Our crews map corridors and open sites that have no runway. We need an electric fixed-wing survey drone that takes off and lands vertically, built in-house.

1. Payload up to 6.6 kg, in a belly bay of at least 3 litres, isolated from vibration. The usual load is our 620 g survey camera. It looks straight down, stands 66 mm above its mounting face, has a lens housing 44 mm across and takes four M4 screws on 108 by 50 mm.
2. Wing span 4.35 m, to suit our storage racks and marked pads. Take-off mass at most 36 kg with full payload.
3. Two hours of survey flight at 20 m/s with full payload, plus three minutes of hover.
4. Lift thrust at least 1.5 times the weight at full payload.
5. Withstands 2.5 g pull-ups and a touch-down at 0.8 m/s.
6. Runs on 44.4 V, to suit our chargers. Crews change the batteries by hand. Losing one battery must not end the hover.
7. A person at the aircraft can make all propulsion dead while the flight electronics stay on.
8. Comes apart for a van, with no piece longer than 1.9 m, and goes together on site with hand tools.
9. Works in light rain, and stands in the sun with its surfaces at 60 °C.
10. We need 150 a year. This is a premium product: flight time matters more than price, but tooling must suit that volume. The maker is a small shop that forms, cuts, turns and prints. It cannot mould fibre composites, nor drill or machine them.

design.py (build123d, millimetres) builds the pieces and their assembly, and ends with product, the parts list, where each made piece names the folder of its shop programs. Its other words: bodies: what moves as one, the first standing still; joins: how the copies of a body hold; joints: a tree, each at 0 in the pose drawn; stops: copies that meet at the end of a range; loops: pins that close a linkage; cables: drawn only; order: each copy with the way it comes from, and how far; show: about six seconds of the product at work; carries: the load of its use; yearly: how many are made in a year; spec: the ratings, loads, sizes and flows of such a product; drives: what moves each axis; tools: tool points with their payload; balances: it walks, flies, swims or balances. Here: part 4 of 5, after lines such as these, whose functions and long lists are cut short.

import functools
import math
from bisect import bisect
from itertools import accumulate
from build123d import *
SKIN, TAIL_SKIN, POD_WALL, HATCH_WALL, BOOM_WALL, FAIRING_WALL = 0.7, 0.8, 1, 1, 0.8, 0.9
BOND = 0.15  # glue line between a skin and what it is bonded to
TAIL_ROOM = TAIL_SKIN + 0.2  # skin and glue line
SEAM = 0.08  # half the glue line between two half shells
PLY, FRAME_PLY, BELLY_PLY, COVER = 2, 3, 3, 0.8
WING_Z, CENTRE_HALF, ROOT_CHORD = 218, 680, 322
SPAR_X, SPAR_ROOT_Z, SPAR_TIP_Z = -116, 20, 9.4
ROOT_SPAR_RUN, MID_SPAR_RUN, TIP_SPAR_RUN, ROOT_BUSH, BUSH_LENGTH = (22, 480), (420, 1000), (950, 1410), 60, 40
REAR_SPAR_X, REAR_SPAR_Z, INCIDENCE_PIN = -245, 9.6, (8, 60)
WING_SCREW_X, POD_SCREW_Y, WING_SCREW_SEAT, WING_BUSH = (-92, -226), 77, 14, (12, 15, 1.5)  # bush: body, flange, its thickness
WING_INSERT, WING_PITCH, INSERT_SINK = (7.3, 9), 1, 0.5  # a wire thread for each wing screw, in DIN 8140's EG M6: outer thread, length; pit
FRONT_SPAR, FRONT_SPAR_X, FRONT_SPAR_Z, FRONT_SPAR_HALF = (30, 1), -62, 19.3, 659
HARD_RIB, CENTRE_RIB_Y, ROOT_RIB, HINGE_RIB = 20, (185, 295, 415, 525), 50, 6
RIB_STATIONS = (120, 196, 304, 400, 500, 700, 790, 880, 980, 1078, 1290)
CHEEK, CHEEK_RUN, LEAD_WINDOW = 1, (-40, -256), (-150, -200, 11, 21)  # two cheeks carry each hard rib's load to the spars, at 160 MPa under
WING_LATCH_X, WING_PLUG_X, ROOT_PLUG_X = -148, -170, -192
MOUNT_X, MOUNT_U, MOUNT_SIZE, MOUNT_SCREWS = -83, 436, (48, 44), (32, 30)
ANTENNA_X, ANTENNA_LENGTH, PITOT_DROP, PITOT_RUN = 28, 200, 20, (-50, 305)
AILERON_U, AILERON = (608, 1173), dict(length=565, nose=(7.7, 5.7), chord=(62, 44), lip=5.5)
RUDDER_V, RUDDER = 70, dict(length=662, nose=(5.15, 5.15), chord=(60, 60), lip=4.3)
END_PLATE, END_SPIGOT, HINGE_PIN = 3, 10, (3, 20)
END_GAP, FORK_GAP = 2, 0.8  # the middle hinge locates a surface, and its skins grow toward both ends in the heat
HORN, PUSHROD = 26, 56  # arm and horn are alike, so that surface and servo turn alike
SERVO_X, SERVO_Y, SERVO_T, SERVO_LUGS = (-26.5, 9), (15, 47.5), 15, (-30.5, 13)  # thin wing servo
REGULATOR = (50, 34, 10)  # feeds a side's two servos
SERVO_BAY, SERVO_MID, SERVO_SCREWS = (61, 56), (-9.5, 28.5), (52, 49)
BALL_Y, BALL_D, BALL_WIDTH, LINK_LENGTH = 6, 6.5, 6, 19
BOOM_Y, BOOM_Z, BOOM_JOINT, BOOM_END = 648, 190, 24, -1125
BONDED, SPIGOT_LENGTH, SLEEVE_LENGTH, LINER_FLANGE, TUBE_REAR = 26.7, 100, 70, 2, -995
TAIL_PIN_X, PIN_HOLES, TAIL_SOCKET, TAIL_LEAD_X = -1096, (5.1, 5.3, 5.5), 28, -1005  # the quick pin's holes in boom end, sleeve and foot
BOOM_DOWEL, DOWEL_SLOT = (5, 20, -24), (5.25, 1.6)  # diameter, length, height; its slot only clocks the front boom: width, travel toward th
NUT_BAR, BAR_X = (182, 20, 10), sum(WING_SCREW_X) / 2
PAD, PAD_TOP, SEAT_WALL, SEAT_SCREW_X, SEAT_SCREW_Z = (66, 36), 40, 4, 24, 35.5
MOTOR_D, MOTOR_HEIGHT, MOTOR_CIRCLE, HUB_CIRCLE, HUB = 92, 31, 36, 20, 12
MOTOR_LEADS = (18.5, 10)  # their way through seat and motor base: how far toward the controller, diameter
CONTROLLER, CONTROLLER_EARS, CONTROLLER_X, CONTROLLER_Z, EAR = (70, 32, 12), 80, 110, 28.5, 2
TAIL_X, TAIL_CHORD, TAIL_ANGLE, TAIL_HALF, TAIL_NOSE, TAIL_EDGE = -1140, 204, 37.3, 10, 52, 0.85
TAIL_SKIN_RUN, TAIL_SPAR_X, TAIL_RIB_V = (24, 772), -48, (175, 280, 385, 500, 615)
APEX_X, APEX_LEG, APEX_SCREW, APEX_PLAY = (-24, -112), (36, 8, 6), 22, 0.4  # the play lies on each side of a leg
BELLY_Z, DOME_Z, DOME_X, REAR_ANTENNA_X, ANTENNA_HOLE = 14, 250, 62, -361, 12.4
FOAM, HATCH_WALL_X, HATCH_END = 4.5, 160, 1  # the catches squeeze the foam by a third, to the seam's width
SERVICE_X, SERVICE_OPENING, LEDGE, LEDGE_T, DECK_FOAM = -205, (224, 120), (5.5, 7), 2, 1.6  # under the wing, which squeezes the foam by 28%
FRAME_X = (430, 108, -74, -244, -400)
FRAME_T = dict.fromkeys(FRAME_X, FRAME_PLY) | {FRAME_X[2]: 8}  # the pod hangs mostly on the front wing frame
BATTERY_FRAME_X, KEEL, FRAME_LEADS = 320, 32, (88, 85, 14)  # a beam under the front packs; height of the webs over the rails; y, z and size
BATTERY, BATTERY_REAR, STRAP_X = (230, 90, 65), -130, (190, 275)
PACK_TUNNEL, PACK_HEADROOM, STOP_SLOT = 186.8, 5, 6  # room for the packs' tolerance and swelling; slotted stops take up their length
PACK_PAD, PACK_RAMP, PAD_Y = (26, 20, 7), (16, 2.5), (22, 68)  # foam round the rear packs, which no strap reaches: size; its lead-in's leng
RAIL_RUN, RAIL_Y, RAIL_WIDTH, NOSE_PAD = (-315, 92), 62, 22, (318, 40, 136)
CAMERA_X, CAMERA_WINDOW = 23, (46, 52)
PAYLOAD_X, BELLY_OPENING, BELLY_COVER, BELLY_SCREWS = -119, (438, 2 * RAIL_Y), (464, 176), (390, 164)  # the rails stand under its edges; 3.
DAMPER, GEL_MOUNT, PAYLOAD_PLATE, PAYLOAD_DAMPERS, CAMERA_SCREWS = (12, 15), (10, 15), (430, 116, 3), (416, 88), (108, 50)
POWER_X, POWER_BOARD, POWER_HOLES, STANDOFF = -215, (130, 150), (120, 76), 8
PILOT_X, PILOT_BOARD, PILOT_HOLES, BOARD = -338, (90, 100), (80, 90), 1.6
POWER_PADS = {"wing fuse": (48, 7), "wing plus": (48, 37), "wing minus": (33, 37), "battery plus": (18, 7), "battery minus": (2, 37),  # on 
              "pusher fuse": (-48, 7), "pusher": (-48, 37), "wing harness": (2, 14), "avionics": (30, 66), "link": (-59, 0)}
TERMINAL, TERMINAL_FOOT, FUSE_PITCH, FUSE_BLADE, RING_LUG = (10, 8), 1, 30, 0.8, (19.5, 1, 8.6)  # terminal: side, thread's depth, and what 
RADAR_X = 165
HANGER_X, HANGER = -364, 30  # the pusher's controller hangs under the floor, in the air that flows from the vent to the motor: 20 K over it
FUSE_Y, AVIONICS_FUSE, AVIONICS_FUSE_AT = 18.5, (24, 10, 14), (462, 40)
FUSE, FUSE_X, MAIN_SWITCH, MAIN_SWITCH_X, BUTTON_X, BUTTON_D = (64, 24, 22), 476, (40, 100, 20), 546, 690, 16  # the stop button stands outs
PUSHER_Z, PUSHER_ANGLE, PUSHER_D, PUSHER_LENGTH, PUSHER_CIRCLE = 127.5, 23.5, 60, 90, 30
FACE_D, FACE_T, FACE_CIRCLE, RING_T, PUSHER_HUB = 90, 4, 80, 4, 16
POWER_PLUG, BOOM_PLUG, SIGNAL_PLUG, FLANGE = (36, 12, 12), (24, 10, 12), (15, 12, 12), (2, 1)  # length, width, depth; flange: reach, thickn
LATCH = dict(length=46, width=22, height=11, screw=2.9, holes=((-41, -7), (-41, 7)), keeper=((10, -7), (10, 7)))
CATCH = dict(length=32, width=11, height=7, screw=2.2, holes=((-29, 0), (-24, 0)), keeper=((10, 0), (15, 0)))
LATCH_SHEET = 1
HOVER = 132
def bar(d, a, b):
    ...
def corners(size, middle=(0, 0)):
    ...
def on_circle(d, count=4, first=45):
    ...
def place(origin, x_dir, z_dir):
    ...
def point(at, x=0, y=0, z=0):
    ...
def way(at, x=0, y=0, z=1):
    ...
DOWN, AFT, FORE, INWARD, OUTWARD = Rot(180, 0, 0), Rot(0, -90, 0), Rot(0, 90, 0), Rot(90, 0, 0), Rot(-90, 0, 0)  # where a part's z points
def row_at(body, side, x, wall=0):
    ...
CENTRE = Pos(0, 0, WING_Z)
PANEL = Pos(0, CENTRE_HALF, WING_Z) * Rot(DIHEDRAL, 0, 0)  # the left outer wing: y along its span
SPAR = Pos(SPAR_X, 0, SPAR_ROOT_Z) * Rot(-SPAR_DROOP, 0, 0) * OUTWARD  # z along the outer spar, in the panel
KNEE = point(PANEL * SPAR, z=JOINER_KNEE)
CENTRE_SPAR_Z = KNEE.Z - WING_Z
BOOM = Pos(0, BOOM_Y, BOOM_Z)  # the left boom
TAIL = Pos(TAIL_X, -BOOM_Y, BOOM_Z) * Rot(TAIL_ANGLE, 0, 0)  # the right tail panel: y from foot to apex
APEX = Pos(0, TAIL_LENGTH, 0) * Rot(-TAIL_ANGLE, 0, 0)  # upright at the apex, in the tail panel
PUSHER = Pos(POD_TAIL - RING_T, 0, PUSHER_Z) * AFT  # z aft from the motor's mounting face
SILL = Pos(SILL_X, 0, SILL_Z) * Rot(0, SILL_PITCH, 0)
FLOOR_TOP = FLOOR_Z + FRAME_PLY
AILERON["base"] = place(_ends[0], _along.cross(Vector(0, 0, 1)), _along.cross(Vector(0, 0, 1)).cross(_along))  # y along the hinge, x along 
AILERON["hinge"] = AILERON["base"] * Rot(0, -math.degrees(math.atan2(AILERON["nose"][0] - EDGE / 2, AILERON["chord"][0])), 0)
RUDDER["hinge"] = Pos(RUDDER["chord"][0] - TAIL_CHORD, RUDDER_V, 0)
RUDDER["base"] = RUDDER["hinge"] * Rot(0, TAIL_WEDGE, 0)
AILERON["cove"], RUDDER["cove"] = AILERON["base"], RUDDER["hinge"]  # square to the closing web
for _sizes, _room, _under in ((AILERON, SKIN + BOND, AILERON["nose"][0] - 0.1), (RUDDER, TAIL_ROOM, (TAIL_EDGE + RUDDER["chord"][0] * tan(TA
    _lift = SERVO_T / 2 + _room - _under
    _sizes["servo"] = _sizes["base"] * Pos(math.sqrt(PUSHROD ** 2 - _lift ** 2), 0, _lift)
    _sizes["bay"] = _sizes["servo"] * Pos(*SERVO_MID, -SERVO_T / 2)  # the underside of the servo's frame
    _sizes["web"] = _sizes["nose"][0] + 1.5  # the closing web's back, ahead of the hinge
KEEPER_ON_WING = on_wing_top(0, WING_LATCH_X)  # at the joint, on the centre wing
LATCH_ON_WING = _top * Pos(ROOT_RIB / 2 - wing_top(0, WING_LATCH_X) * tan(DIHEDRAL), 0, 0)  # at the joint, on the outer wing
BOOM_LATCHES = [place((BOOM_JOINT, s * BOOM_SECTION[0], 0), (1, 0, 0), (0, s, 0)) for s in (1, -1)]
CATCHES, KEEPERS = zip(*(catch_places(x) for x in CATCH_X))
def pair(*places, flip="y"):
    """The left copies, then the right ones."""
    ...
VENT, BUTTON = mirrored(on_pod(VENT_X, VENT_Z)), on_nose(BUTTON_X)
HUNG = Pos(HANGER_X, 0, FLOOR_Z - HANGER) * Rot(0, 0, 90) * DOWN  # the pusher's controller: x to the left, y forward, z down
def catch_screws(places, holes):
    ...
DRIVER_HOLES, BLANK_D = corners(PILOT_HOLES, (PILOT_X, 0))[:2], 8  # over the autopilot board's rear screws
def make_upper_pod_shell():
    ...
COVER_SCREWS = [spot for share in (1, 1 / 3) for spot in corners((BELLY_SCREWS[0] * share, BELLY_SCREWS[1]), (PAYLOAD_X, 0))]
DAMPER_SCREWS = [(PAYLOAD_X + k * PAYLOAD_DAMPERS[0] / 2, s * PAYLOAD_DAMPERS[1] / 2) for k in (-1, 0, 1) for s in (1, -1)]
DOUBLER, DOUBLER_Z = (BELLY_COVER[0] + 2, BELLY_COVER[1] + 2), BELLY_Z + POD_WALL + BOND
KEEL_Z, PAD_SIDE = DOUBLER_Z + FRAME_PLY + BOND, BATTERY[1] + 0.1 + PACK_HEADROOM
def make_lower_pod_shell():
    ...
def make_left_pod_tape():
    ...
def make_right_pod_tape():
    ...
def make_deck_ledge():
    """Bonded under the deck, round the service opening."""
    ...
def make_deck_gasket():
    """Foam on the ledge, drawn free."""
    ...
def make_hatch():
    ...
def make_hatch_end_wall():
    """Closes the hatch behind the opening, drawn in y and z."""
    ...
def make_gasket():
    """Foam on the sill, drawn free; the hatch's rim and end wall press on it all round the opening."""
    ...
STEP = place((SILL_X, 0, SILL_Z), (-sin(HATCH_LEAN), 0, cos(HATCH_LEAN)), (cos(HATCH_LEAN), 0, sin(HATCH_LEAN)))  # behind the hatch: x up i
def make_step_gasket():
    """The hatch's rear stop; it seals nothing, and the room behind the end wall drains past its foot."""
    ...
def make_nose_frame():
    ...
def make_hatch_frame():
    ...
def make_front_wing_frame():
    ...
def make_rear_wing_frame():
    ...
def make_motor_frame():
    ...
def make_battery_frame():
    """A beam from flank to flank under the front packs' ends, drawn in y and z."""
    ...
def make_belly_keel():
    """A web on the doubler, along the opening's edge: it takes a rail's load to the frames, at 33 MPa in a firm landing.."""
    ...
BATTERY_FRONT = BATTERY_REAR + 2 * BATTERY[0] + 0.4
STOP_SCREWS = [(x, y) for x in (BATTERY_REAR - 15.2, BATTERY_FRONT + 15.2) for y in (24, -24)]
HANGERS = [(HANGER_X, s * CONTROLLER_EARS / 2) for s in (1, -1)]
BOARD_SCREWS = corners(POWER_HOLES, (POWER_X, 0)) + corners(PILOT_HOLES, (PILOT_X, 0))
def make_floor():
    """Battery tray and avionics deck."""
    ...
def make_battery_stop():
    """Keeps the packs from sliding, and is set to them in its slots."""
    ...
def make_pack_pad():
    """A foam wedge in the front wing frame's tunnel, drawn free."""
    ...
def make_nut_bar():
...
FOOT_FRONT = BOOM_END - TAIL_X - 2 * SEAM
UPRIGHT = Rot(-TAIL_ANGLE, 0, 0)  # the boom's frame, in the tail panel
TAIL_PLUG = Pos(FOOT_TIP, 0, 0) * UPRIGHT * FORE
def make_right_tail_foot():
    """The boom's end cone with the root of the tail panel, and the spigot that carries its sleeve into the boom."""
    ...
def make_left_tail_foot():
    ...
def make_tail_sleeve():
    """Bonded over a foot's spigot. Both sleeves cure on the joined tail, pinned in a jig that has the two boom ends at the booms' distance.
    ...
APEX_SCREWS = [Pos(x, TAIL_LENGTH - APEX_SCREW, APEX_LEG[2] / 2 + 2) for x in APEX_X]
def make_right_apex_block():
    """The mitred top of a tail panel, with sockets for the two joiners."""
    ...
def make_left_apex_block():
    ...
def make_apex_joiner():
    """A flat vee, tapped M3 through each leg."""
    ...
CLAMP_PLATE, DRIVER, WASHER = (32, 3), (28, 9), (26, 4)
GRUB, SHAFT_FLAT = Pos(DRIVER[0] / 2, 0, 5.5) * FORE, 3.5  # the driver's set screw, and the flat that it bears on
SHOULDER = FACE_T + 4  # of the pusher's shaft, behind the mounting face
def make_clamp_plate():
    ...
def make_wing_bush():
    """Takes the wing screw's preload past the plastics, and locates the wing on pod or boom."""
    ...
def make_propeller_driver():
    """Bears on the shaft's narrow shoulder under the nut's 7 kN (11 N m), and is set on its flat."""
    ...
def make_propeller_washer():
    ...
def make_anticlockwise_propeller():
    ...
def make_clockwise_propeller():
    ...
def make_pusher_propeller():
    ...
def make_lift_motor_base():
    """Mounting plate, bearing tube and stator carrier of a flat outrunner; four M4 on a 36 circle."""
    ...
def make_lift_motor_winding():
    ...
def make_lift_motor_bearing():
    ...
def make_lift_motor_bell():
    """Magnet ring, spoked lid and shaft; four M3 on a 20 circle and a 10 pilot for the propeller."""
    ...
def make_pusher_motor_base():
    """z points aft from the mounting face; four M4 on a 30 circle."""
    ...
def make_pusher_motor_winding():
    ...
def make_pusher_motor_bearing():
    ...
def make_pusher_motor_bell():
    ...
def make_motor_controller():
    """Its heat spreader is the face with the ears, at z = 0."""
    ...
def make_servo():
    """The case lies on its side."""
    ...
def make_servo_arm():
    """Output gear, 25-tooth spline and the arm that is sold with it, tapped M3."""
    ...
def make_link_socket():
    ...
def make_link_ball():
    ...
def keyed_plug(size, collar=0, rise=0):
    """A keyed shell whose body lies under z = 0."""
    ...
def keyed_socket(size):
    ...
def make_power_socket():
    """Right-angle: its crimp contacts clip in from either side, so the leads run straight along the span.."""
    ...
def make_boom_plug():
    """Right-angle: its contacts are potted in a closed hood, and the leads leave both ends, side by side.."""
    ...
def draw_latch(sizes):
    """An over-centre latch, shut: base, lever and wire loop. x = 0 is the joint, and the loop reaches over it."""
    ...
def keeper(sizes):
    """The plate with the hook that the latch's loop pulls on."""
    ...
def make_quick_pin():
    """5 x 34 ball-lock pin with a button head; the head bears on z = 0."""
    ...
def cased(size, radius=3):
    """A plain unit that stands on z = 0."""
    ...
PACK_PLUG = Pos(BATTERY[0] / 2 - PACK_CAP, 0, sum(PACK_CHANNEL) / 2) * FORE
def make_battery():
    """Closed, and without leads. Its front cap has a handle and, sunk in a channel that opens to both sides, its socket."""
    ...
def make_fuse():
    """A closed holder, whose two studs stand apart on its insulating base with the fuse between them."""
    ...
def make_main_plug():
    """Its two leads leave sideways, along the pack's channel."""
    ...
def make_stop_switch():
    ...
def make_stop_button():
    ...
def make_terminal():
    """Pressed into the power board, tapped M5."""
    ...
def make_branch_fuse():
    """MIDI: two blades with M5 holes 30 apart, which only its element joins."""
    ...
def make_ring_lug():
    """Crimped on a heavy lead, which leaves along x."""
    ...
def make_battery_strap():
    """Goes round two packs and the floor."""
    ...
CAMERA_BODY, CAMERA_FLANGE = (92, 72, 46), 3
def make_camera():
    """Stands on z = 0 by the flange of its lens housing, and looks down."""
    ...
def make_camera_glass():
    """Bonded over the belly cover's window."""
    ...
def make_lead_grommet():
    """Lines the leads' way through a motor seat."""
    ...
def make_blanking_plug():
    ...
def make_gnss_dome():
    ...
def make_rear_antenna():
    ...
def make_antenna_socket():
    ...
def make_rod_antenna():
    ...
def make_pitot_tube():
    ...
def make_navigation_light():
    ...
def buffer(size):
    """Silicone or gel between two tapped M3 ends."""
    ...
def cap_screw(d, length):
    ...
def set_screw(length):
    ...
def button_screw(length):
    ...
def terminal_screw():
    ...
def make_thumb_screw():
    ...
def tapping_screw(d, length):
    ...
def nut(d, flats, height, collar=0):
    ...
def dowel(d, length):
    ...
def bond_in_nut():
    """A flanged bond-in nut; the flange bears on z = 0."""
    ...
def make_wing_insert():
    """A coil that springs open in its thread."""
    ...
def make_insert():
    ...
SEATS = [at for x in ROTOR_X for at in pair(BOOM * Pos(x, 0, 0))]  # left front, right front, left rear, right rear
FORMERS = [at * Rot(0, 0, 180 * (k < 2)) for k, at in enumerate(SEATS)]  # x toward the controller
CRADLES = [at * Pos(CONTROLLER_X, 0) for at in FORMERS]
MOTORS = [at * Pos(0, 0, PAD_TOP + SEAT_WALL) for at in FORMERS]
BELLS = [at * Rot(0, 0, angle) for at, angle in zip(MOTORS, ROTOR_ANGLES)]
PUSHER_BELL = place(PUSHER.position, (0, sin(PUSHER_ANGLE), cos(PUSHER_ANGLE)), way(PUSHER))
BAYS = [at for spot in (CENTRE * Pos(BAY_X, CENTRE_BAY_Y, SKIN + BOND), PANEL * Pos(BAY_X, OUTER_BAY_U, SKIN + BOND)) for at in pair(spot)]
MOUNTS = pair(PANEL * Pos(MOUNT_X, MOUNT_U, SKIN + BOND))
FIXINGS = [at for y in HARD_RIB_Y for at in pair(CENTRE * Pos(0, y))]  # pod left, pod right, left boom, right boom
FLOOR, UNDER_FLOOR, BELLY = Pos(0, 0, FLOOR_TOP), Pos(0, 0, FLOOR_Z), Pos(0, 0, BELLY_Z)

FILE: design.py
PAYLOAD_DECK = BELLY * Pos(0, 0, DAMPER[1] + PAYLOAD_PLATE[2])
PACKS = [FLOOR * Pos(x, y) for x, y in corners((BATTERY[0] + 0.2, BATTERY[1] + 0.2), ((BATTERY_REAR + BATTERY_FRONT) / 2, 0))]  # two rear, two front
POWER_Z, PILOT_Z = FLOOR_TOP + STANDOFF, FLOOR_TOP + GEL_MOUNT[1]
CROSSWISE = Location(Plane.YZ)
FRONT_PLUGS = pair(BOOM * FRONT_PLUG)
SIGNAL_PLUGS = pair(CENTRE * Pos(0, CENTRE_HALF) * ROOT_PLUG) + pair(TAIL * TAIL_PLUG)
LATCHES = pair(PANEL * LATCH_ON_WING) + pair(*(BOOM * at for at in BOOM_LATCHES))
LATCH_KEEPERS = pair(CENTRE * Pos(0, CENTRE_HALF) * KEEPER_ON_WING) + pair(*(BOOM * at for at in BOOM_LATCHES))
PAD_X = FRAME_X[2] + FRAME_T[FRAME_X[2]] / 2
PACK_PADS = [*(FLOOR * Pos(PAD_X, s * y, BATTERY[2] + PACK_HEADROOM) * OUTWARD for y in PAD_Y for s in (1, -1)),
             *(FLOOR * Pos(PAD_X, s * PAD_SIDE, BATTERY[2] - PACK_PAD[1] / 2 - 1) * turn for s, turn in ((1, DOWN), (-1, Location())))]
VEES = [place((TAIL_X + x, 0, point(TAIL * APEX).Z), (0, 1, 0), (1, 0, 0)) for x in APEX_X]


def controls(where, flip="y"):
    """Places at the left and right aileron, then the left and right ruddervator."""
    found = []
    for link, sizes in ((PANEL, AILERON), (TAIL, RUDDER)):
        spots = where(sizes)
        found += pair(*(link * at for at in (spots if isinstance(spots, list) else [spots])), flip=flip)
    return found


def arm(sizes):
    return sizes["hinge"] * Pos(point(sizes["hinge"].inverse() * sizes["servo"]))


def balls(sizes):
    return [at * Pos(0, BALL_Y, -HORN) for at in (sizes["hinge"], arm(sizes))]


def sockets(sizes):
    a, b = balls(sizes)
    return [place(p.position, q.position - p.position, way(a, 0, 1, 0)) for p, q in ((a, b), (b, a))]


def servo_cover(sizes):
    bay = sizes["bay"]
    return bay * Pos(0, 0, -TAIL_ROOM - COVER / 2) if sizes is RUDDER else place((bay.position.X, bay.position.Y, -COVER / 2), way(bay, 1, 0, 0), (0, 0, 1))


def far_end(sizes):
    return sizes["hinge"] * Pos(0, sizes["length"], 0) * DOWN


def spread(places, spots, z=0, turn=Location()):
    return [at * Pos(x, y, z) * turn for at in places for x, y in spots]


def handed(left, right, at):
    return dict(zip((left, right), ([p] for p in pair(at))))


def middle(sizes, frame="hinge"):
    return sizes[frame] * Pos(0, sizes["length"] / 2, 0)


def terminal_top(name, side=1, rise=0):
    return Pos(POWER_X + POWER_PADS[name][0], side * POWER_PADS[name][1], POWER_Z + BOARD + TERMINAL_FOOT + TERMINAL[1] + rise)


def lug_place(name, side=1):
    """A lug points outboard, and those of the wing's leads at the foot of their contact."""
    at = terminal_top(name, side, FUSE_BLADE * ((name, side) in FUSED))
    run = WING_CONTACTS[name] - at.position.X if name in WING_CONTACTS else 0
    return place(at.position, (run, side * (POD_SCREW_Y - POWER_PADS[name][1]), 0), (0, 0, 1))


WING_CONTACTS = {"wing plus": WING_PLUG_X + 12, "wing minus": WING_PLUG_X + 3}
LUGGED = [(name, side) for name in ("wing plus", "wing minus", "battery plus", "battery minus", "pusher") for side in (1, -1)]  # the pusher's plus is on the left
FUSE_FEEDS, FUSED = [("wing fuse", 1), ("wing fuse", -1), ("pusher fuse", 1)], [("wing plus", 1), ("wing plus", -1), ("pusher", 1)]
BRANCH_FUSES = [terminal_top(name, side) * Pos(0, side * FUSE_PITCH / 2) for name, side in FUSE_FEEDS]
HINGES, COVES = controls(lambda s: s["hinge"]), controls(lambda s: s["cove"])
AT = {
    "Upper pod shell": [Location()], "Lower pod shell": [Location()], "Hatch": [Location()], "Hatch end wall": [Pos(HATCH_WALL_X, 0, 0) * CROSSWISE],
    "Gasket": [SILL], "Step gasket": [STEP], "Tail ring": [Location()], "Vent": [Location()],
    **{name: [Pos(x - FRAME_T[x] / 2, 0, 0) * CROSSWISE] for name, x in zip(("Nose frame", "Hatch frame", "Front wing frame", "Rear wing frame", "Motor frame"), FRAME_X)},
    "Floor": [UNDER_FLOOR], "Battery frame": [Pos(BATTERY_FRAME_X - FRAME_PLY / 2, 0, 0) * CROSSWISE],
    "Belly keel": pair(Pos(0, (BELLY_OPENING[1] + FRAME_PLY) / 2, KEEL_Z)),
    "Battery stop": [FLOOR * Pos(STOP_SCREWS[0][0], 0) * Rot(0, 0, 180), FLOOR * Pos(STOP_SCREWS[2][0], 0)],
    "Stop screw": spread([FLOOR], STOP_SCREWS[:2], 4), "Thumb screw": spread([FLOOR], STOP_SCREWS[2:], 4), "Stop nut": spread([UNDER_FLOOR], STOP_SCREWS, 0, DOWN),
    "Battery": PACKS, "Battery strap": [FLOOR * Pos(x, 0) for x in STRAP_X], "Pack pad": PACK_PADS,
    "Main plug": [at * PACK_PLUG for at in PACKS], "Fuse": pair(FLOOR * Pos(FUSE_X, FUSE_Y)), "Avionics fuse": pair(FLOOR * Pos(AVIONICS_FUSE_AT)),
    "Main switch": [FLOOR * Pos(MAIN_SWITCH_X, 0)], "Stop switch": [BUTTON * Pos(0, 0, 0.05)], "Stop button": [BUTTON * Pos(0, 0, 0.05)],
    "Left pod tape": [Location()], "Right pod tape": [Location()],
    "Deck ledge": [CENTRE * Pos(0, 0, -POD_WALL - BOND - LEDGE_T)], "Deck gasket": [CENTRE * Pos(0, 0, -POD_WALL - BOND)],
    "Belly rail": pair(BELLY * Pos(RAIL_RUN[0], RAIL_Y, -BELLY_PLY)), "Nose pad": [Pos(NOSE_PAD[0], 0, BELLY_Z - 3)],
    "Belly doubler": [Pos(0, 0, DOUBLER_Z)], "Belly nut": spread([Location()], COVER_SCREWS, DOUBLER_Z + FRAME_PLY),
    "Belly cover": [BELLY * Pos(0, 0, -BELLY_PLY)], "Belly screw": spread([BELLY], COVER_SCREWS, -BELLY_PLY, DOWN),
    "Landing radar": [Pos(RADAR_X, 0, DOUBLER_Z)],
    "Damper": spread([BELLY], DAMPER_SCREWS), "Damper screw": spread([BELLY], DAMPER_SCREWS, -BELLY_PLY, DOWN) + spread([PAYLOAD_DECK], DAMPER_SCREWS),
    "Payload plate": [BELLY * Pos(0, 0, DAMPER[1])], "Camera glass": [BELLY * Pos(CAMERA_X, 0)],
    "Camera": [PAYLOAD_DECK * Pos(CAMERA_X, 0)], "Camera screw": spread([PAYLOAD_DECK], PAYLOAD_SCREWS[:4], CAMERA_FLANGE),
    "Floor screw": spread([UNDER_FLOOR], BOARD_SCREWS, 0, DOWN), "Gel mount": spread([FLOOR], BOARD_SCREWS[4:]),
    "Terminal": [terminal_top(*pad, -TERMINAL[1]) for pad in LUGGED + FUSE_FEEDS], "Ring lug": [lug_place(*pad) for pad in LUGGED],
    "Wing fuse": BRANCH_FUSES[:2], "Pusher fuse": BRANCH_FUSES[2:],
    "Terminal screw": [lug_place(*pad) * Pos(0, 0, RING_LUG[1]) for pad in LUGGED] + [terminal_top(*pad, FUSE_BLADE) for pad in FUSE_FEEDS],
    "Standoff": spread([FLOOR], BOARD_SCREWS[:4]),
    "Power board": [Pos(POWER_X, 0, POWER_Z)], "Autopilot board": [Pos(PILOT_X, 0, PILOT_Z)], "Autopilot": [Pos(PILOT_X, 0, PILOT_Z + BOARD)],
    "Board screw": spread([Pos(0, 0, POWER_Z)], BOARD_SCREWS[:4], BOARD) + spread([Pos(0, 0, PILOT_Z)], BOARD_SCREWS[4:], BOARD),
    "GNSS dome": [Pos(DOME_X, 0, DOME_Z)], "Rear GNSS antenna": [Pos(REAR_ANTENNA_X, 0, WING_Z)],
    "Blanking plug": spread([CENTRE], DRIVER_HOLES),
    "Antenna nut": [Pos(DOME_X, 0, DOME_Z - POD_WALL) * DOWN, Pos(REAR_ANTENNA_X, 0, WING_Z - POD_WALL) * DOWN],
    "Hatch catch": pair(*CATCHES), "Catch keeper": pair(*KEEPERS),
    "Catch pad": [at for spots, holes, wall in ((CATCHES, "holes", POD_WALL), (KEEPERS, "keeper", HATCH_WALL))
                  for at in pair(*(p * Pos((CATCH[holes][0][0] + CATCH[holes][1][0]) / 2, 0, -wall - 0.3) for p in spots))],
    "Catch screw": catch_screws(CATCHES, "holes") + catch_screws(KEEPERS, "keeper"),
    # pusher
    "Hanger": spread([UNDER_FLOOR], HANGERS, -HANGER), "Hanger screw": spread([FLOOR], HANGERS) + spread([HUNG], EAR_SCREWS, EAR),
    "Motor face": [PUSHER], "Face screw": spread([PUSHER], on_circle(FACE_CIRCLE), FACE_T),
    "Pusher motor base": [PUSHER], "Pusher motor winding": [PUSHER], "Pusher motor bell": [PUSHER_BELL],
    "Pusher motor bearing": [PUSHER * Pos(0, 0, z) for z in (-7, 10 - PUSHER_LENGTH)],
    "Propeller driver": [PUSHER_BELL * Pos(0, 0, SHOULDER)],
    "Driver screw": [PUSHER_BELL * Pos(0, 0, SHOULDER) * GRUB * Pos(0, 0, SHAFT_FLAT + 10 - DRIVER[0] / 2)],
    "Pusher propeller": [PUSHER_BELL * Pos(0, 0, SHOULDER + DRIVER[1] + PUSHER_HUB) * DOWN],
    "Propeller washer": [PUSHER_BELL * Pos(0, 0, SHOULDER + DRIVER[1] + PUSHER_HUB)],
    "Propeller nut": [PUSHER_BELL * Pos(0, 0, SHOULDER + DRIVER[1] + PUSHER_HUB + WASHER[1])],
    # centre wing
    "Upper centre skin": [CENTRE], "Lower centre skin": [CENTRE], "Hard rib": FIXINGS, "Centre nose strip": [CENTRE * Pos(STRIP.position)],
    "Rib cheek": [at for y in HARD_RIB_Y for at in pair(*(CENTRE * Pos(0, y + s * (HARD_RIB / 2 + BOND + CHEEK / 2)) for s in (-1, 1)))],
    "Centre rib": [CENTRE * Pos(0, y) for y in CENTRE_RIBS], "End rib": pair(CENTRE * Pos(0, END_RIB_Y)),
    "Front spar": [CENTRE * Pos(FRONT_SPAR_X, -FRONT_SPAR_HALF, FRONT_SPAR_Z) * OUTWARD],
    "Centre spar": [CENTRE * Pos(SPAR_X, -CENTRE_HALF, CENTRE_SPAR_Z) * OUTWARD], "Rear spar": [CENTRE * Pos(REAR_SPAR_X, -CENTRE_HALF, REAR_SPAR_Z) * OUTWARD],
    "Wing bush": spread(FIXINGS, [(x, 0) for x in WING_SCREW_X]), "Wing screw": spread(FIXINGS, [(x, 0) for x in WING_SCREW_X], WING_SCREW_SEAT),
    "Nut bar": [at * Pos(BAR_X, 0, -POD_WALL - BOND) for at in FIXINGS[:2]], "Servo regulator": BAYS[:2],
    "Wing insert": spread(FIXINGS, [(x, 0) for x in WING_SCREW_X], -POD_WALL - BOND - INSERT_SINK),
    "Power plug": spread(FIXINGS[:2], [(WING_PLUG_X, 0)]), "Boom plug": spread(FIXINGS[2:], [(WING_PLUG_X, 0)]), "Power socket": spread(FIXINGS, [(WING_PLUG_X, 0)]),
    "Front plug": spread(FRONT_PLUGS, [(0, 0)], -SEAM), "Front socket": spread(FRONT_PLUGS, [(0, 0)], SEAM),
    "Signal plug": SIGNAL_PLUGS, "Signal socket": [at * SOCKET_BACK for at in SIGNAL_PLUGS],
    "Bay frame": BAYS, "Bay cover": [BAYS[k] * Pos(0, 0, -COVER / 2) for k in (0, 1, 3)],
    "Radio cover": [BAYS[2] * Pos(0, 0, -COVER / 2)], "Bay screw": spread(BAYS, corners(BAY_SCREWS), -COVER, DOWN),
    "Radio": [BAYS[2] * Pos(-14, 0, 0)], "Antenna socket": [BAYS[2] * Pos(ANTENNA_X, 0, 0)], "Rod antenna": [BAYS[2] * Pos(ANTENNA_X, 0, -COVER) * DOWN],
    "Latch": LATCHES, "Latch keeper": LATCH_KEEPERS,
    "Latch screw": spread(LATCHES, LATCH["holes"], LATCH_SHEET), "Keeper screw": spread(LATCH_KEEPERS, LATCH["keeper"], LATCH_SHEET),
    # outer wings
    **handed("Left upper wing skin", "Right upper wing skin", PANEL), **handed("Left lower wing skin", "Right lower wing skin", PANEL),
    **handed("Left root rib", "Right root rib", PANEL), **handed("Left winglet", "Right winglet", PANEL * WINGLET * BLADE_UPRIGHT.inverse()),
    **{name: pair(PANEL * Pos(0, u)) for name, u in zip(WING_RIBS, RIB_STATIONS)},
    "Wing nose strip": pair(PANEL * STRIP, flip="z"),
    "Inner hinge rib": pair(PANEL * hinge_rib_place(0)), "Outer hinge rib": pair(PANEL * hinge_rib_place(1)),
    "Aileron web": pair(PANEL * AILERON["base"] * Pos(AILERON["web"] + PLY / 2, 0, 0) * CROSSWISE, flip="z"),
    "Joiner": pair(Pos(KNEE), flip="x"), "Mid spar": pair(PANEL * SPAR * Pos(0, 0, MID_SPAR_RUN[0])), "Tip spar": pair(PANEL * SPAR * Pos(0, 0, TIP_SPAR_RUN[0])),
    "Root spar": pair(PANEL * SPAR * Pos(0, 0, ROOT_SPAR_RUN[0])), "Root bush": pair(PANEL * SPAR * Pos(0, 0, ROOT_SPAR_RUN[1] - ROOT_BUSH)),
    "Spar bush": pair(PANEL * SPAR * Pos(0, 0, MID_SPAR_RUN[1] - BUSH_LENGTH)),
    "Incidence pin": pair(CENTRE * Pos(REAR_SPAR_X, CENTRE_HALF - INCIDENCE_PIN[1] / 2, REAR_SPAR_Z) * OUTWARD),
    "Navigation light": pair(*(PANEL * WINGLET * at * Pos(0, 0, 0.05) for at in LIGHTS)),
    "Mount backing": MOUNTS, "Pitot pylon": MOUNTS[:1], "Mount cover": [MOUNTS[1] * Pos(0, 0, -COVER / 2)],
    "Pitot tube": [MOUNTS[0] * Pos(PITOT_RUN[0], 0, -PITOT_DROP) * FORE],
    "Mount screw": spread(MOUNTS[:1], corners(MOUNT_SCREWS), -1.5, DOWN) + spread(MOUNTS[1:], corners(MOUNT_SCREWS), -COVER, DOWN),
    # control surfaces
    "Aileron skin": pair(PANEL * AILERON["hinge"], flip="z"), "Mirrored aileron skin": [HINGES[0] * DOWN, HINGES[1]],
    "Ruddervator skin": pair(TAIL * RUDDER["hinge"], TAIL * far_end(RUDDER), flip="z"),
    **handed("Left aileron horn", "Right aileron horn", HINGES[0]), **handed("Left ruddervator horn", "Right ruddervator horn", HINGES[3]),
    "Aileron end": controls(far_end, "z")[:2], "Ruddervator end": controls(far_end, "z")[2:],
    "Hinge pin": controls(lambda s: [*(at * Pos(0, -HINGE_RIB - END_GAP, 0) * OUTWARD for at in (s["hinge"], far_end(s))), middle(s) * Pos(0, -HINGE_PIN[1] / 2, 0) * OUTWARD]),
    "Aileron hinge block": controls(middle)[:2], "Ruddervator hinge block": controls(middle)[2:], "Hinge eye": controls(lambda s: middle(s, "cove")),
    "Servo frame": controls(lambda s: s["bay"]), "Servo": controls(lambda s: s["servo"], "z"), "Servo arm": controls(arm, "x"), "Servo cover": controls(servo_cover, "z"),
    "Servo screw": controls(lambda s: spread([s["servo"]], [(x, SERVO_MID[1]) for x in SERVO_LUGS], -0.75, DOWN)),
    "Cover screw": controls(lambda s: spread([servo_cover(s)], corners(SERVO_SCREWS), -COVER / 2, DOWN)),
    "Link socket": controls(sockets), "Link ball": controls(sockets), "Pushrod": controls(lambda s: sockets(s)[0] * Pos(10, 0, 0) * AFT),
    "Rod nut": controls(lambda s: [at * Pos(LINK_LENGTH, 0, 0) * FORE for at in sockets(s)]),
    "Horn screw": controls(lambda s: balls(s)[0] * Pos(0, BALL_WIDTH / 2, 0) * OUTWARD), "Horn nut": controls(lambda s: balls(s)[0] * Pos(0, -BALL_Y, 0) * INWARD),
    "Arm screw": controls(lambda s: balls(s)[1] * Pos(0, -BALL_WIDTH / 2, 0) * INWARD),
    # booms
    **{name: pair(BOOM) for name in ("Upper front boom", "Lower front boom", "Upper rear boom", "Lower rear boom", "Wing fairing", "Boom collar", "Boom socket", "Plug seat", "Tail socket")},
    "Front boom tube": pair(BOOM * Pos(BOOM_JOINT + SEAM, 0) * FORE), "Boom spigot": pair(BOOM * Pos(BOOM_JOINT + SEAM - SPIGOT_LENGTH, 0) * FORE), "Boom dowel": pair(BOOM * DOWEL),
    "Rear boom tube": pair(BOOM * Pos(TUBE_REAR, 0) * FORE), "Boom liner": pair(BOOM * Pos(BOOM_JOINT - SEAM - SPIGOT_LENGTH, 0) * FORE), "Boom end": pair(BOOM * END_FRAME),
    **{name: [at * Rot(turn, 0, 0) for at in pair(BOOM) for turn in (0, 180)] for name in ("Front boom tape", "Rear boom tape")},
    "Boom saddle": pair(*(BOOM * Pos(x, 0, 0) * CROSSWISE for x in WING_SCREW_X), flip="x"), "Socket screw": pair(BOOM * SOCKET_SCREW),
    **{name: pair(BOOM * Pos(x - FRAME_PLY / 2, 0, 0) * CROSSWISE, flip="x") for name, x in zip(("Saddle former", "Rear saddle former"), SADDLE_FORMER_X)},
    "Motor pad": FORMERS, "Boom ring": pair(BOOM * Pos(BOOM_RING_X, 0, 0) * CROSSWISE, flip="x"), "Motor seat": MOTORS,
    "Lead grommet": spread(MOTORS, [(MOTOR_LEADS[0], 0)], -SEAT_WALL),
    "Insert": [at * spot for at in SEATS for spot in SEAT_INSERTS] + spread([PUSHER], on_circle(FACE_CIRCLE)),
    "Seat screw": [at * spot * Pos(0, 0, SEAT_WALL) for at in SEATS for spot in SEAT_INSERTS],
    "Controller cradle": CRADLES, "Motor controller": [*spread(CRADLES, [(0, 0)], CONTROLLER_Z, DOWN), HUNG], "Controller screw": spread(CRADLES, EAR_SCREWS, CONTROLLER_Z),
    "Lift motor base": MOTORS, "Lift motor winding": MOTORS, "Lift motor bell": BELLS, "Lift motor bearing": [at * Pos(0, 0, z) for at in MOTORS for z in (2, 17)],
    "Motor screw": spread(MOTORS, on_circle(MOTOR_CIRCLE), -SEAT_WALL, DOWN) + spread([PUSHER], on_circle(PUSHER_CIRCLE), FACE_T),
    "Clockwise propeller": [BELLS[k] * Pos(0, 0, MOTOR_HEIGHT) for k in (1, 2)], "Anticlockwise propeller": [BELLS[k] * Pos(0, 0, MOTOR_HEIGHT) for k in (0, 3)],
    "Clamp plate": [at * Pos(0, 0, MOTOR_HEIGHT + HUB) for at in BELLS], "Propeller screw": spread(BELLS, on_circle(HUB_CIRCLE), MOTOR_HEIGHT + HUB + CLAMP_PLATE[1]),
    # tail
    **handed("Left outer tail skin", "Right outer tail skin", TAIL), **handed("Left inner tail skin", "Right inner tail skin", TAIL),

    **handed("Left tail foot", "Right tail foot", TAIL), **handed("Left apex block", "Right apex block", TAIL),
    "Tail nose strip": pair(TAIL, flip="z"), "Tail sleeve": pair(TAIL * Pos(FOOT_FRONT, 0, 0) * UPRIGHT * FORE),
    "Tail rib": pair(*(TAIL * Pos(0, v) for v in TAIL_RIB_V)), "Tail hinge rib": pair(*(TAIL * Pos(0, RUDDER_V + v) for v in hinge_rib_offsets(RUDDER))),
    "Tail web": pair(TAIL * RUDDER["hinge"] * Pos(RUDDER["web"] + PLY / 2, RUDDER["length"] / 2, 0) * CROSSWISE),
    "Tail spar": pair(TAIL * Pos(TAIL_SPAR_X, TAIL_SPAR_RUN[0], 0) * OUTWARD),
    "Apex joiner": VEES, "Apex screw": pair(*(TAIL * at for at in APEX_SCREWS)),
    "Quick pin": pair(BOOM * Pos(TAIL_PIN_X, 0, row_at("rear", 1, TAIL_PIN_X + 5)[2] + 0.05)),
}
FLYING = Pos(0, 0, HOVER)


def placed(part, name):
    return [FLYING * at * part for at in AT[name]]


if __name__ == "__main__":
    assembly = Compound(children=[
        *placed(make_upper_pod_shell(), "Upper pod shell"),  # Upper pod shell
        *placed(make_lower_pod_shell(), "Lower pod shell"),  # Lower pod shell
        *placed(make_left_pod_tape(), "Left pod tape"),  # Left pod tape
        *placed(make_right_pod_tape(), "Right pod tape"),  # Right pod tape
        *placed(make_deck_ledge(), "Deck ledge"),  # Deck ledge
        *placed(make_deck_gasket(), "Deck gasket"),  # Deck gasket
        *placed(make_hatch(), "Hatch"),  # Hatch
        *placed(make_hatch_end_wall(), "Hatch end wall"),  # Hatch end wall
        *placed(make_gasket(), "Gasket"),  # Gasket
        *placed(make_step_gasket(), "Step gasket"),  # Step gasket
        *placed(make_tail_ring(), "Tail ring"),  # Tail ring
        *placed(make_vent(), "Vent"),  # Vent
        *placed(make_nose_frame(), "Nose frame"),  # Nose frame
        *placed(make_hatch_frame(), "Hatch frame"),  # Hatch frame
        *placed(make_front_wing_frame(), "Front wing frame"),  # Front wing frame
        *placed(make_rear_wing_frame(), "Rear wing frame"),  # Rear wing frame
        *placed(make_motor_frame(), "Motor frame"),  # Motor frame
        *placed(make_battery_frame(), "Battery frame"),  # Battery frame
        *placed(make_floor(), "Floor"),  # Floor
        *placed(make_battery_stop(), "Battery stop"),  # Battery stop
        *placed(button_screw(8), "Stop screw"),  # Stop screw
        *placed(make_thumb_screw(), "Thumb screw"),  # Thumb screw
        *placed(bond_in_nut(), "Stop nut"),  # Stop nut
        *placed(make_battery(), "Battery"),  # Battery
        *placed(make_fuse(), "Fuse"),  # Fuse
        *placed(cased(AVIONICS_FUSE), "Avionics fuse"),  # Avionics fuse
        *placed(make_battery_strap(), "Battery strap"),  # Battery strap
        *placed(make_pack_pad(), "Pack pad"),  # Pack pad
        *placed(make_main_plug(), "Main plug"),  # Main plug
        *placed(cased(MAIN_SWITCH), "Main switch"),  # Main switch
        *placed(make_stop_switch(), "Stop switch"),  # Stop switch
        *placed(make_stop_button(), "Stop button"),  # Stop button
        *placed(make_belly_rail(), "Belly rail"),  # Belly rail
        *placed(make_nose_pad(), "Nose pad"),  # Nose pad
        *placed(make_belly_doubler(), "Belly doubler"),  # Belly doubler
        *placed(make_belly_keel(), "Belly keel"),  # Belly keel
        *placed(bond_in_nut(), "Belly nut"),  # Belly nut
        *placed(make_belly_cover(), "Belly cover"),  # Belly cover
        *placed(button_screw(10), "Belly screw"),  # Belly screw
        *placed(cased((50, 50, 16)), "Landing radar"),  # Landing radar
        *placed(buffer(DAMPER), "Damper"),  # Damper
        *placed(button_screw(8), "Damper screw"),  # Damper screw
        *placed(buffer(GEL_MOUNT), "Gel mount"),  # Gel mount
        *placed(make_payload_plate(), "Payload plate"),  # Payload plate
        *placed(make_camera(), "Camera"),  # Camera
        *placed(make_camera_glass(), "Camera glass"),  # Camera glass
        *placed(cap_screw(4, 8), "Camera screw"),  # Camera screw
        *placed(button_screw(6), "Floor screw"),  # Floor screw
        *placed(nut(3, 5.5, STANDOFF), "Standoff"),  # Standoff
        *placed(make_power_board(), "Power board"),  # Power board
        *placed(make_terminal(), "Terminal"),  # Terminal
        *placed(make_branch_fuse(), "Wing fuse"),  # Wing fuse
        *placed(make_branch_fuse(), "Pusher fuse"),  # Pusher fuse
        *placed(make_ring_lug(), "Ring lug"),  # Ring lug
        *placed(terminal_screw(), "Terminal screw"),  # Terminal screw
        *placed(make_autopilot_board(), "Autopilot board"),  # Autopilot board
        *placed(cased((40, 40, 22), 6), "Autopilot"),  # Autopilot
        *placed(button_screw(5), "Board screw"),  # Board screw
        *placed(make_gnss_dome(), "GNSS dome"),  # GNSS dome
        *placed(make_rear_antenna(), "Rear GNSS antenna"),  # Rear GNSS antenna
        *placed(make_blanking_plug(), "Blanking plug"),  # Blanking plug
        *placed(nut(12, 18, 6), "Antenna nut"),  # Antenna nut
        *placed(draw_latch(CATCH), "Hatch catch"),  # Hatch catch
        *placed(keeper(CATCH), "Catch keeper"),  # Catch keeper
        *placed(make_catch_pad(), "Catch pad"),  # Catch pad
        *placed(tapping_screw(2.2, 9.5), "Catch screw"),  # Catch screw
        *placed(make_motor_face(), "Motor face"),  # Motor face
        *placed(cap_screw(3, 10), "Face screw"),  # Face screw
        *placed(make_pusher_motor_base(), "Pusher motor base"),  # Pusher motor base
        *placed(make_pusher_motor_winding(), "Pusher motor winding"),  # Pusher motor winding
        *placed(make_pusher_motor_bell(), "Pusher motor bell"),  # Pusher motor bell
        *placed(make_pusher_motor_bearing(), "Pusher motor bearing"),  # Pusher motor bearing
        *placed(make_propeller_driver(), "Propeller driver"),  # Propeller driver
        *placed(set_screw(10), "Driver screw"),  # Driver screw
        *placed(make_pusher_propeller(), "Pusher propeller"),  # Pusher propeller
        *placed(make_propeller_washer(), "Propeller washer"),  # Propeller washer
        *placed(nut(8, 13, 6.8, 2.4), "Propeller nut"),  # Propeller nut
        *placed(make_upper_centre_skin(), "Upper centre skin"),  # Upper centre skin
        *placed(make_lower_centre_skin(), "Lower centre skin"),  # Lower centre skin
        *placed(make_hard_rib(), "Hard rib"),  # Hard rib
        *placed(make_rib_cheek(), "Rib cheek"),  # Rib cheek
        *placed(make_centre_rib(), "Centre rib"),  # Centre rib
        *placed(make_centre_nose_strip(), "Centre nose strip"),  # Centre nose strip
        *placed(make_end_rib(), "End rib"),  # End rib
        *placed(make_centre_spar(), "Centre spar"),  # Centre spar
        *placed(make_front_spar(), "Front spar"),  # Front spar
        *placed(make_rear_spar(), "Rear spar"),  # Rear spar
        *placed(make_wing_bush(), "Wing bush"),  # Wing bush
        *placed(cap_screw(6, 25), "Wing screw"),  # Wing screw
        *placed(make_wing_insert(), "Wing insert"),  # Wing insert
        *placed(make_nut_bar(), "Nut bar"),  # Nut bar
        *placed(keyed_plug(POWER_PLUG, POD_WALL), "Power plug"),  # Power plug
        *placed(make_boom_plug(), "Boom plug"),  # Boom plug
        *placed(make_power_socket(), "Power socket"),  # Power socket
        *placed(keyed_plug(BOOM_PLUG), "Front plug"),  # Front plug
        *placed(keyed_socket(BOOM_PLUG), "Front socket"),  # Front socket
        *placed(keyed_plug(SIGNAL_PLUG, FLANGE[1], FLANGE[1]), "Signal plug"),  # Signal plug
        *placed(keyed_socket(SIGNAL_PLUG), "Signal socket"),  # Signal socket
        *placed(make_bay_frame(), "Bay frame"),  # Bay frame
        *placed(make_bay_cover(), "Bay cover"),  # Bay cover
        *placed(make_radio_cover(), "Radio cover"),  # Radio cover
        *placed(tapping_screw(2.2, 6.5), "Bay screw"),  # Bay screw
        *placed(cased(REGULATOR), "Servo regulator"),  # Servo regulator
        *placed(cased((46, 58, 12)), "Radio"),  # Radio
        *placed(make_antenna_socket(), "Antenna socket"),  # Antenna socket
        *placed(make_rod_antenna(), "Rod antenna"),  # Rod antenna
        *placed(draw_latch(LATCH), "Latch"),  # Latch
        *placed(keeper(LATCH), "Latch keeper"),  # Latch keeper
        *placed(tapping_screw(2.9, 9.5), "Latch screw"),  # Latch screw
        *placed(tapping_screw(2.9, 9.5), "Keeper screw"),  # Keeper screw
        *placed(make_left_upper_wing_skin(), "Left upper wing skin"),  # Left upper wing skin
        *placed(make_right_upper_wing_skin(), "Right upper wing skin"),  # Right upper wing skin
        *placed(make_left_lower_wing_skin(), "Left lower wing skin"),  # Left lower wing skin
        *placed(make_right_lower_wing_skin(), "Right lower wing skin"),  # Right lower wing skin
        *placed(make_left_root_rib(), "Left root rib"),  # Left root rib
        *placed(make_right_root_rib(), "Right root rib"),  # Right root rib
        *placed(make_left_winglet(), "Left winglet"),  # Left winglet
        *placed(make_right_winglet(), "Right winglet"),  # Right winglet
        *placed(make_first_wing_rib(), "First wing rib"),  # First wing rib
        *placed(make_second_wing_rib(), "Second wing rib"),  # Second wing rib
        *placed(make_third_wing_rib(), "Third wing rib"),  # Third wing rib
        *placed(make_fourth_wing_rib(), "Fourth wing rib"),  # Fourth wing rib
        *placed(make_fifth_wing_rib(), "Fifth wing rib"),  # Fifth wing rib
        *placed(make_sixth_wing_rib(), "Sixth wing rib"),  # Sixth wing rib
        *placed(make_seventh_wing_rib(), "Seventh wing rib"),  # Seventh wing rib
        *placed(make_eighth_wing_rib(), "Eighth wing rib"),  # Eighth wing rib
        *placed(make_ninth_wing_rib(), "Ninth wing rib"),  # Ninth wing rib
        *placed(make_tenth_wing_rib(), "Tenth wing rib"),  # Tenth wing rib
        *placed(make_eleventh_wing_rib(), "Eleventh wing rib"),  # Eleventh wing rib
        *placed(make_inner_hinge_rib(), "Inner hinge rib"),  # Inner hinge rib
        *placed(make_outer_hinge_rib(), "Outer hinge rib"),  # Outer hinge rib
        *placed(make_aileron_web(), "Aileron web"),  # Aileron web
        *placed(make_wing_nose_strip(), "Wing nose strip"),  # Wing nose strip
        *placed(make_joiner(), "Joiner"),  # Joiner
        *placed(make_root_spar(), "Root spar"),  # Root spar
        *placed(make_root_bush(), "Root bush"),  # Root bush
        *placed(make_mid_spar(), "Mid spar"),  # Mid spar
        *placed(make_tip_spar(), "Tip spar"),  # Tip spar
        *placed(make_spar_bush(), "Spar bush"),  # Spar bush
        *placed(dowel(*INCIDENCE_PIN), "Incidence pin"),  # Incidence pin
        *placed(make_navigation_light(), "Navigation light"),  # Navigation light
        *placed(make_mount_backing(), "Mount backing"),  # Mount backing
        *placed(make_pitot_pylon(), "Pitot pylon"),  # Pitot pylon
        *placed(make_mount_cover(), "Mount cover"),  # Mount cover
        *placed(make_pitot_tube(), "Pitot tube"),  # Pitot tube
        *placed(tapping_screw(2.2, 9.5), "Mount screw"),  # Mount screw
        *placed(make_aileron_skin(), "Aileron skin"),  # Aileron skin
        *placed(make_mirrored_aileron_skin(), "Mirrored aileron skin"),  # Mirrored aileron skin
        *placed(make_ruddervator_skin(), "Ruddervator skin"),  # Ruddervator skin
        *placed(make_left_aileron_horn(), "Left aileron horn"),  # Left aileron horn
        *placed(make_right_aileron_horn(), "Right aileron horn"),  # Right aileron horn
        *placed(make_left_ruddervator_horn(), "Left ruddervator horn"),  # Left ruddervator horn
        *placed(make_right_ruddervator_horn(), "Right ruddervator horn"),  # Right ruddervator horn
        *placed(make_aileron_end(), "Aileron end"),  # Aileron end
        *placed(make_ruddervator_end(), "Ruddervator end"),  # Ruddervator end
        *placed(dowel(*HINGE_PIN), "Hinge pin"),  # Hinge pin
        *placed(make_aileron_hinge_block(), "Aileron hinge block"),  # Aileron hinge block
        *placed(make_ruddervator_hinge_block(), "Ruddervator hinge block"),  # Ruddervator hinge block
        *placed(make_hinge_eye(), "Hinge eye"),  # Hinge eye
        *placed(make_servo_frame(), "Servo frame"),  # Servo frame
        *placed(make_servo(), "Servo"),  # Servo
        *placed(make_servo_arm(), "Servo arm"),  # Servo arm
        *placed(make_servo_cover(), "Servo cover"),  # Servo cover
        *placed(tapping_screw(2.2, 6.5), "Servo screw"),  # Servo screw
        *placed(tapping_screw(2.2, 6.5), "Cover screw"),  # Cover screw
        *placed(make_link_socket(), "Link socket"),  # Link socket
        *placed(make_link_ball(), "Link ball"),  # Link ball
        *placed(bar(3, (0, 0, 0), (0, 0, 20 - PUSHROD)), "Pushrod"),  # Pushrod
        *placed(nut(3, 5.5, 2.4), "Rod nut"),  # Rod nut
        *placed(cap_screw(3, 14), "Horn screw"),  # Horn screw
        *placed(nut(3, 5.5, 2.4, 1.6), "Horn nut"),  # Horn nut
        *placed(cap_screw(3, 10), "Arm screw"),  # Arm screw
        *placed(make_upper_front_boom(), "Upper front boom"),  # Upper front boom
        *placed(make_lower_front_boom(), "Lower front boom"),  # Lower front boom
        *placed(make_upper_rear_boom(), "Upper rear boom"),  # Upper rear boom
        *placed(make_lower_rear_boom(), "Lower rear boom"),  # Lower rear boom
        *placed(make_wing_fairing(), "Wing fairing"),  # Wing fairing
        *placed(make_front_boom_tape(), "Front boom tape"),  # Front boom tape
        *placed(make_rear_boom_tape(), "Rear boom tape"),  # Rear boom tape
        *placed(make_front_boom_tube(), "Front boom tube"),  # Front boom tube
        *placed(make_rear_boom_tube(), "Rear boom tube"),  # Rear boom tube
        *placed(make_boom_liner(), "Boom liner"),  # Boom liner
        *placed(make_boom_end(), "Boom end"),  # Boom end
        *placed(make_boom_spigot(), "Boom spigot"),  # Boom spigot
        *placed(make_boom_socket(), "Boom socket"),  # Boom socket
        *placed(make_boom_collar(), "Boom collar"),  # Boom collar
        *placed(dowel(*BOOM_DOWEL[:2]), "Boom dowel"),  # Boom dowel
        *placed(make_boom_saddle(), "Boom saddle"),  # Boom saddle
        *placed(make_plug_seat(), "Plug seat"),  # Plug seat
        *placed(make_tail_socket(), "Tail socket"),  # Tail socket
        *placed(tapping_screw(2.2, 6.5), "Socket screw"),  # Socket screw
        *placed(make_saddle_former(), "Saddle former"),  # Saddle former
        *placed(make_rear_saddle_former(), "Rear saddle former"),  # Rear saddle former
        *placed(make_motor_pad(), "Motor pad"),  # Motor pad
        *placed(make_boom_ring(), "Boom ring"),  # Boom ring
        *placed(make_motor_seat(), "Motor seat"),  # Motor seat
        *placed(make_lead_grommet(), "Lead grommet"),  # Lead grommet
        *placed(make_insert(), "Insert"),  # Insert
        *placed(cap_screw(3, 10), "Seat screw"),  # Seat screw
        *placed(make_motor_controller(), "Motor controller"),  # Motor controller
        *placed(make_controller_cradle(), "Controller cradle"),  # Controller cradle
        *placed(tapping_screw(2.9, 9.5), "Controller screw"),  # Controller screw
        *placed(nut(3, 5.5, HANGER), "Hanger"),  # Hanger
        *placed(button_screw(6), "Hanger screw"),  # Hanger screw
        *placed(make_lift_motor_base(), "Lift motor base"),  # Lift motor base
        *placed(make_lift_motor_winding(), "Lift motor winding"),  # Lift motor winding
        *placed(make_lift_motor_bell(), "Lift motor bell"),  # Lift motor bell
        *placed(make_lift_motor_bearing(), "Lift motor bearing"),  # Lift motor bearing
        *placed(cap_screw(4, 10), "Motor screw"),  # Motor screw
        *placed(make_clockwise_propeller(), "Clockwise propeller"),  # Clockwise propeller
        *placed(make_anticlockwise_propeller(), "Anticlockwise propeller"),  # Anticlockwise propeller
        *placed(make_clamp_plate(), "Clamp plate"),  # Clamp plate
        *placed(cap_screw(3, 20), "Propeller screw"),  # Propeller screw
        *placed(make_left_outer_tail_skin(), "Left outer tail skin"),  # Left outer tail skin
        *placed(make_right_outer_tail_skin(), "Right outer tail skin"),  # Right outer tail skin
        *placed(make_left_inner_tail_skin(), "Left inner tail skin"),  # Left inner tail skin
        *placed(make_right_inner_tail_skin(), "Right inner tail skin"),  # Right inner tail skin
        *placed(make_left_tail_foot(), "Left tail foot"),  # Left tail foot
        *placed(make_right_tail_foot(), "Right tail foot"),  # Right tail foot
        *placed(make_left_apex_block(), "Left apex block"),  # Left apex block
        *placed(make_right_apex_block(), "Right apex block"),  # Right apex block
        *placed(make_tail_rib(), "Tail rib"),  # Tail rib
        *placed(make_tail_hinge_rib(), "Tail hinge rib"),  # Tail hinge rib
        *placed(make_tail_web(), "Tail web"),  # Tail web
        *placed(make_tail_nose_strip(), "Tail nose strip"),  # Tail nose strip
        *placed(make_tail_sleeve(), "Tail sleeve"),  # Tail sleeve
        *placed(make_tail_spar(), "Tail spar"),  # Tail spar
        *placed(make_apex_joiner(), "Apex joiner"),  # Apex joiner
        *placed(button_screw(8), "Apex screw"),  # Apex screw
        *placed(make_quick_pin(), "Quick pin"),  # Quick pin
    ])


# ---------------------------------------------------------------- the product
def copies(name, part=0, of=1):
    """The names of a piece's copies, or one of several equal shares of them."""
    count = len(AT[name]) // of
    return [f"{name}-{part * count + k + 1}" for k in range(count)]


def one(name, k=0):
    return f"{name}-{k + 1}"


def some(name, first, count):
    return [one(name, first + k) for k in range(count)]


def at_of(copy):
    name, _, number = copy.rpartition("-")
    return AT[name][int(number) - 1]


def xyz(v):
    return [round(c, 4) for c in Vector(v)]


def spot(at, x=0, y=0, z=0):
    return xyz(point(FLYING * at, x, y, z))


def made(material, finish, *names, **more):
    return {name: {"folder": name.lower().replace(" ", "_"), "material": material, "finish": finish, **more} for name in names}


def bought(what, material, finish, grams, **more):
    return {"bought": what, "material": material, "finish": finish, "grams": grams, **more}


def carbon_tube(size, length, kind="roll-wrapped"):
    """Stock tube of 1.55 g/cm3, sold cut to length, and neither drilled nor formed."""
    d, wall = size
    return bought(f"{kind} carbon tube {d:g} x {d - 2 * wall:g}, {length:g} long", "carbon fibre", BLACK, round(math.pi * (d - wall) * wall * length * 1.55 / 1000))


def thread(d, pitch, a, b, male=False):
    return {"male": male, "d": d, "pitch": pitch, "from": list(a), "to": list(b)}


def sided(*names):
    return [f"{side} {name}" for name in names for side in ("Left", "Right")]


WHITE, BLACK, ANODISED = "white paint", "black plastic", "black anodised"
# With the greatest payload a lift motor hovers on 2.4 N m, of the 2.8 (44 A) that its stator bears steadily; it gives its full 14 kg (4,900 rpm, 4.2 N m) down to 40.8 V: 1.7 times the weight
LIFT_MOTOR = "brushless outrunner motor 92 x 31, stator 84 x 18, 150 KV, 12S, 14 kg thrust, 75 A, with Hall sensor for parking"
# The pusher takes 1.2 N m in level flight, 1.9 to climb at 1 m/s and 3.1 at 3 m/s
PUSH_MOTOR = "brushless outrunner motor 60 x 90, 220 KV, 12S, 3.5 kW, 95 A, with Hall sensor for parking"
STOP_SWITCH = "latching push switch 16 mm, two poles, IP67, 60 V 2 A, with ring lamp"
SERVO = "digital wing servo 15 mm, steel gears 300:1, 7.4 V, 2.4 N m"
# Machine screws without a lock nut go in with threadlocker, the wing screws with a nylon patch and at 5 N m
IN_THE_WEATHER = ("Wing screw", "Seat screw", "Face screw", "Motor screw", "Propeller screw", "Driver screw", "Horn screw", "Arm screw", "Apex screw", "Hinge pin", "Incidence pin",
                  "Boom dowel", "Belly screw", "Damper screw")
STANDARD = {
    "ISO7380 M3x5": ["Board screw"], "ISO7380 M3x6": ["Floor screw", "Hanger screw"], "ISO7380 M3x8": ["Apex screw", "Stop screw", "Damper screw"], "ISO7380 M3x10": ["Belly screw"], "ISO7380 M5x8": ["Terminal screw"],
    "ISO4762 M3x10": ["Face screw", "Arm screw", "Seat screw"], "ISO4762 M3x14": ["Horn screw"], "ISO4762 M3x20": ["Propeller screw"],
    "ISO4762 M4x8": ["Camera screw"], "ISO4762 M4x10": ["Motor screw"], "ISO4762 M6x25": ["Wing screw"], "ISO4026 M3x10": ["Driver screw"],
    "TAPPING 2.2x6.5": ["Bay screw", "Servo screw", "Cover screw", "Socket screw"], "TAPPING 2.2x9.5": ["Catch screw", "Mount screw"],
    "TAPPING 2.9x9.5": ["Latch screw", "Keeper screw", "Controller screw"],
    "ISO10511 M3": ["Horn nut"], "ISO4032 M3": ["Rod nut"], "ISO7040 M8": ["Propeller nut"], "ISO4035 M12x1": ["Antenna nut"],
    "ISO2338 3x20": ["Hinge pin"], "ISO2338 5x20": ["Boom dowel"], "ISO2338 8x60": ["Incidence pin"], "INSERT M3x6": ["Insert"], f"ROD M3x{PUSHROD - 20}": ["Pushrod"],
}
PIECES = {
    **made("ASA", WHITE, "Upper pod shell", "Lower pod shell", "Hatch", "Upper front boom", "Lower front boom", "Upper rear boom", "Lower rear boom"),
    **made("ASA", WHITE, "Upper centre skin", "Lower centre skin", *sided("upper wing skin", "lower wing skin", "outer tail skin", "inner tail skin"),
           "Aileron skin", "Mirrored aileron skin", "Ruddervator skin"),
    **made("ASA", "white plastic", "Bay cover", "Mount cover", "Servo cover", "Hatch end wall", "Deck ledge"), **made("plywood", WHITE, "Belly cover"), **made("aluminium 5052-H32", WHITE, "Radio cover"),
    **made("plywood", "plywood", "Nose frame", "Hatch frame", "Front wing frame", "Rear wing frame", "Motor frame", "Floor", "Centre rib", "Aileron web", "Saddle former", "Rear saddle former", "Tail rib", "Tail web",
           "Hard rib", "Boom ring", "Belly doubler", "Belly keel", "Battery frame", "Centre nose strip", "Wing nose strip", "Tail nose strip", *WING_RIBS),
    **made("PA12", WHITE, *sided("winglet", "tail foot", "apex block"), "Vent", "Wing fairing", "Aileron end", "Ruddervator end"),
    **made("PA12", "white plastic", *sided("root rib"), "Inner hinge rib", "Outer hinge rib", "Tail hinge rib", "Bay frame", "Servo frame", "Mount backing", "Root bush", "Spar bush", "Catch pad", "End rib",
           "Aileron hinge block", "Ruddervator hinge block", "Hinge eye"),
    **made("PA12", BLACK, *sided("aileron horn", "ruddervator horn"), "Tail ring", "Pitot pylon", "Battery stop", "Motor pad", "Boom collar", "Boom socket", "Plug seat", "Tail socket", "Controller cradle"),
    **made("aluminium 7075-T6", "aluminium", "Rib cheek", "Boom spigot", "Tail sleeve"),
    **made("aluminium 6061-T6", "aluminium", "Joiner", "Wing bush", "Motor seat", "Motor face", "Nut bar", "Payload plate", "Apex joiner", "Boom saddle", "Boom liner", "Boom end"),
    **made("aluminium 6061-T6", ANODISED, "Clamp plate", "Propeller washer"),
    **made("aluminium 7075-T6", "black paint", "Propeller driver"),
    **made("rubber EPDM", "black rubber", "Belly rail", "Nose pad"), **made("foam", "black foam", "Gasket", "Step gasket", "Deck gasket", "Pack pad"),
    **made("FR4", "green", "Power board", "Autopilot board"),
    **{name: {"bought": what, **dict.fromkeys(("material", "finish") if name in IN_THE_WEATHER else (), "stainless steel")} for what, names in STANDARD.items() for name in names},
    "Lift motor base": bought(LIFT_MOTOR, "aluminium", ANODISED, 70, threads=[thread(4, 0.7, (x, y, 0), (x, y, 7)) for x, y in on_circle(MOTOR_CIRCLE)]),
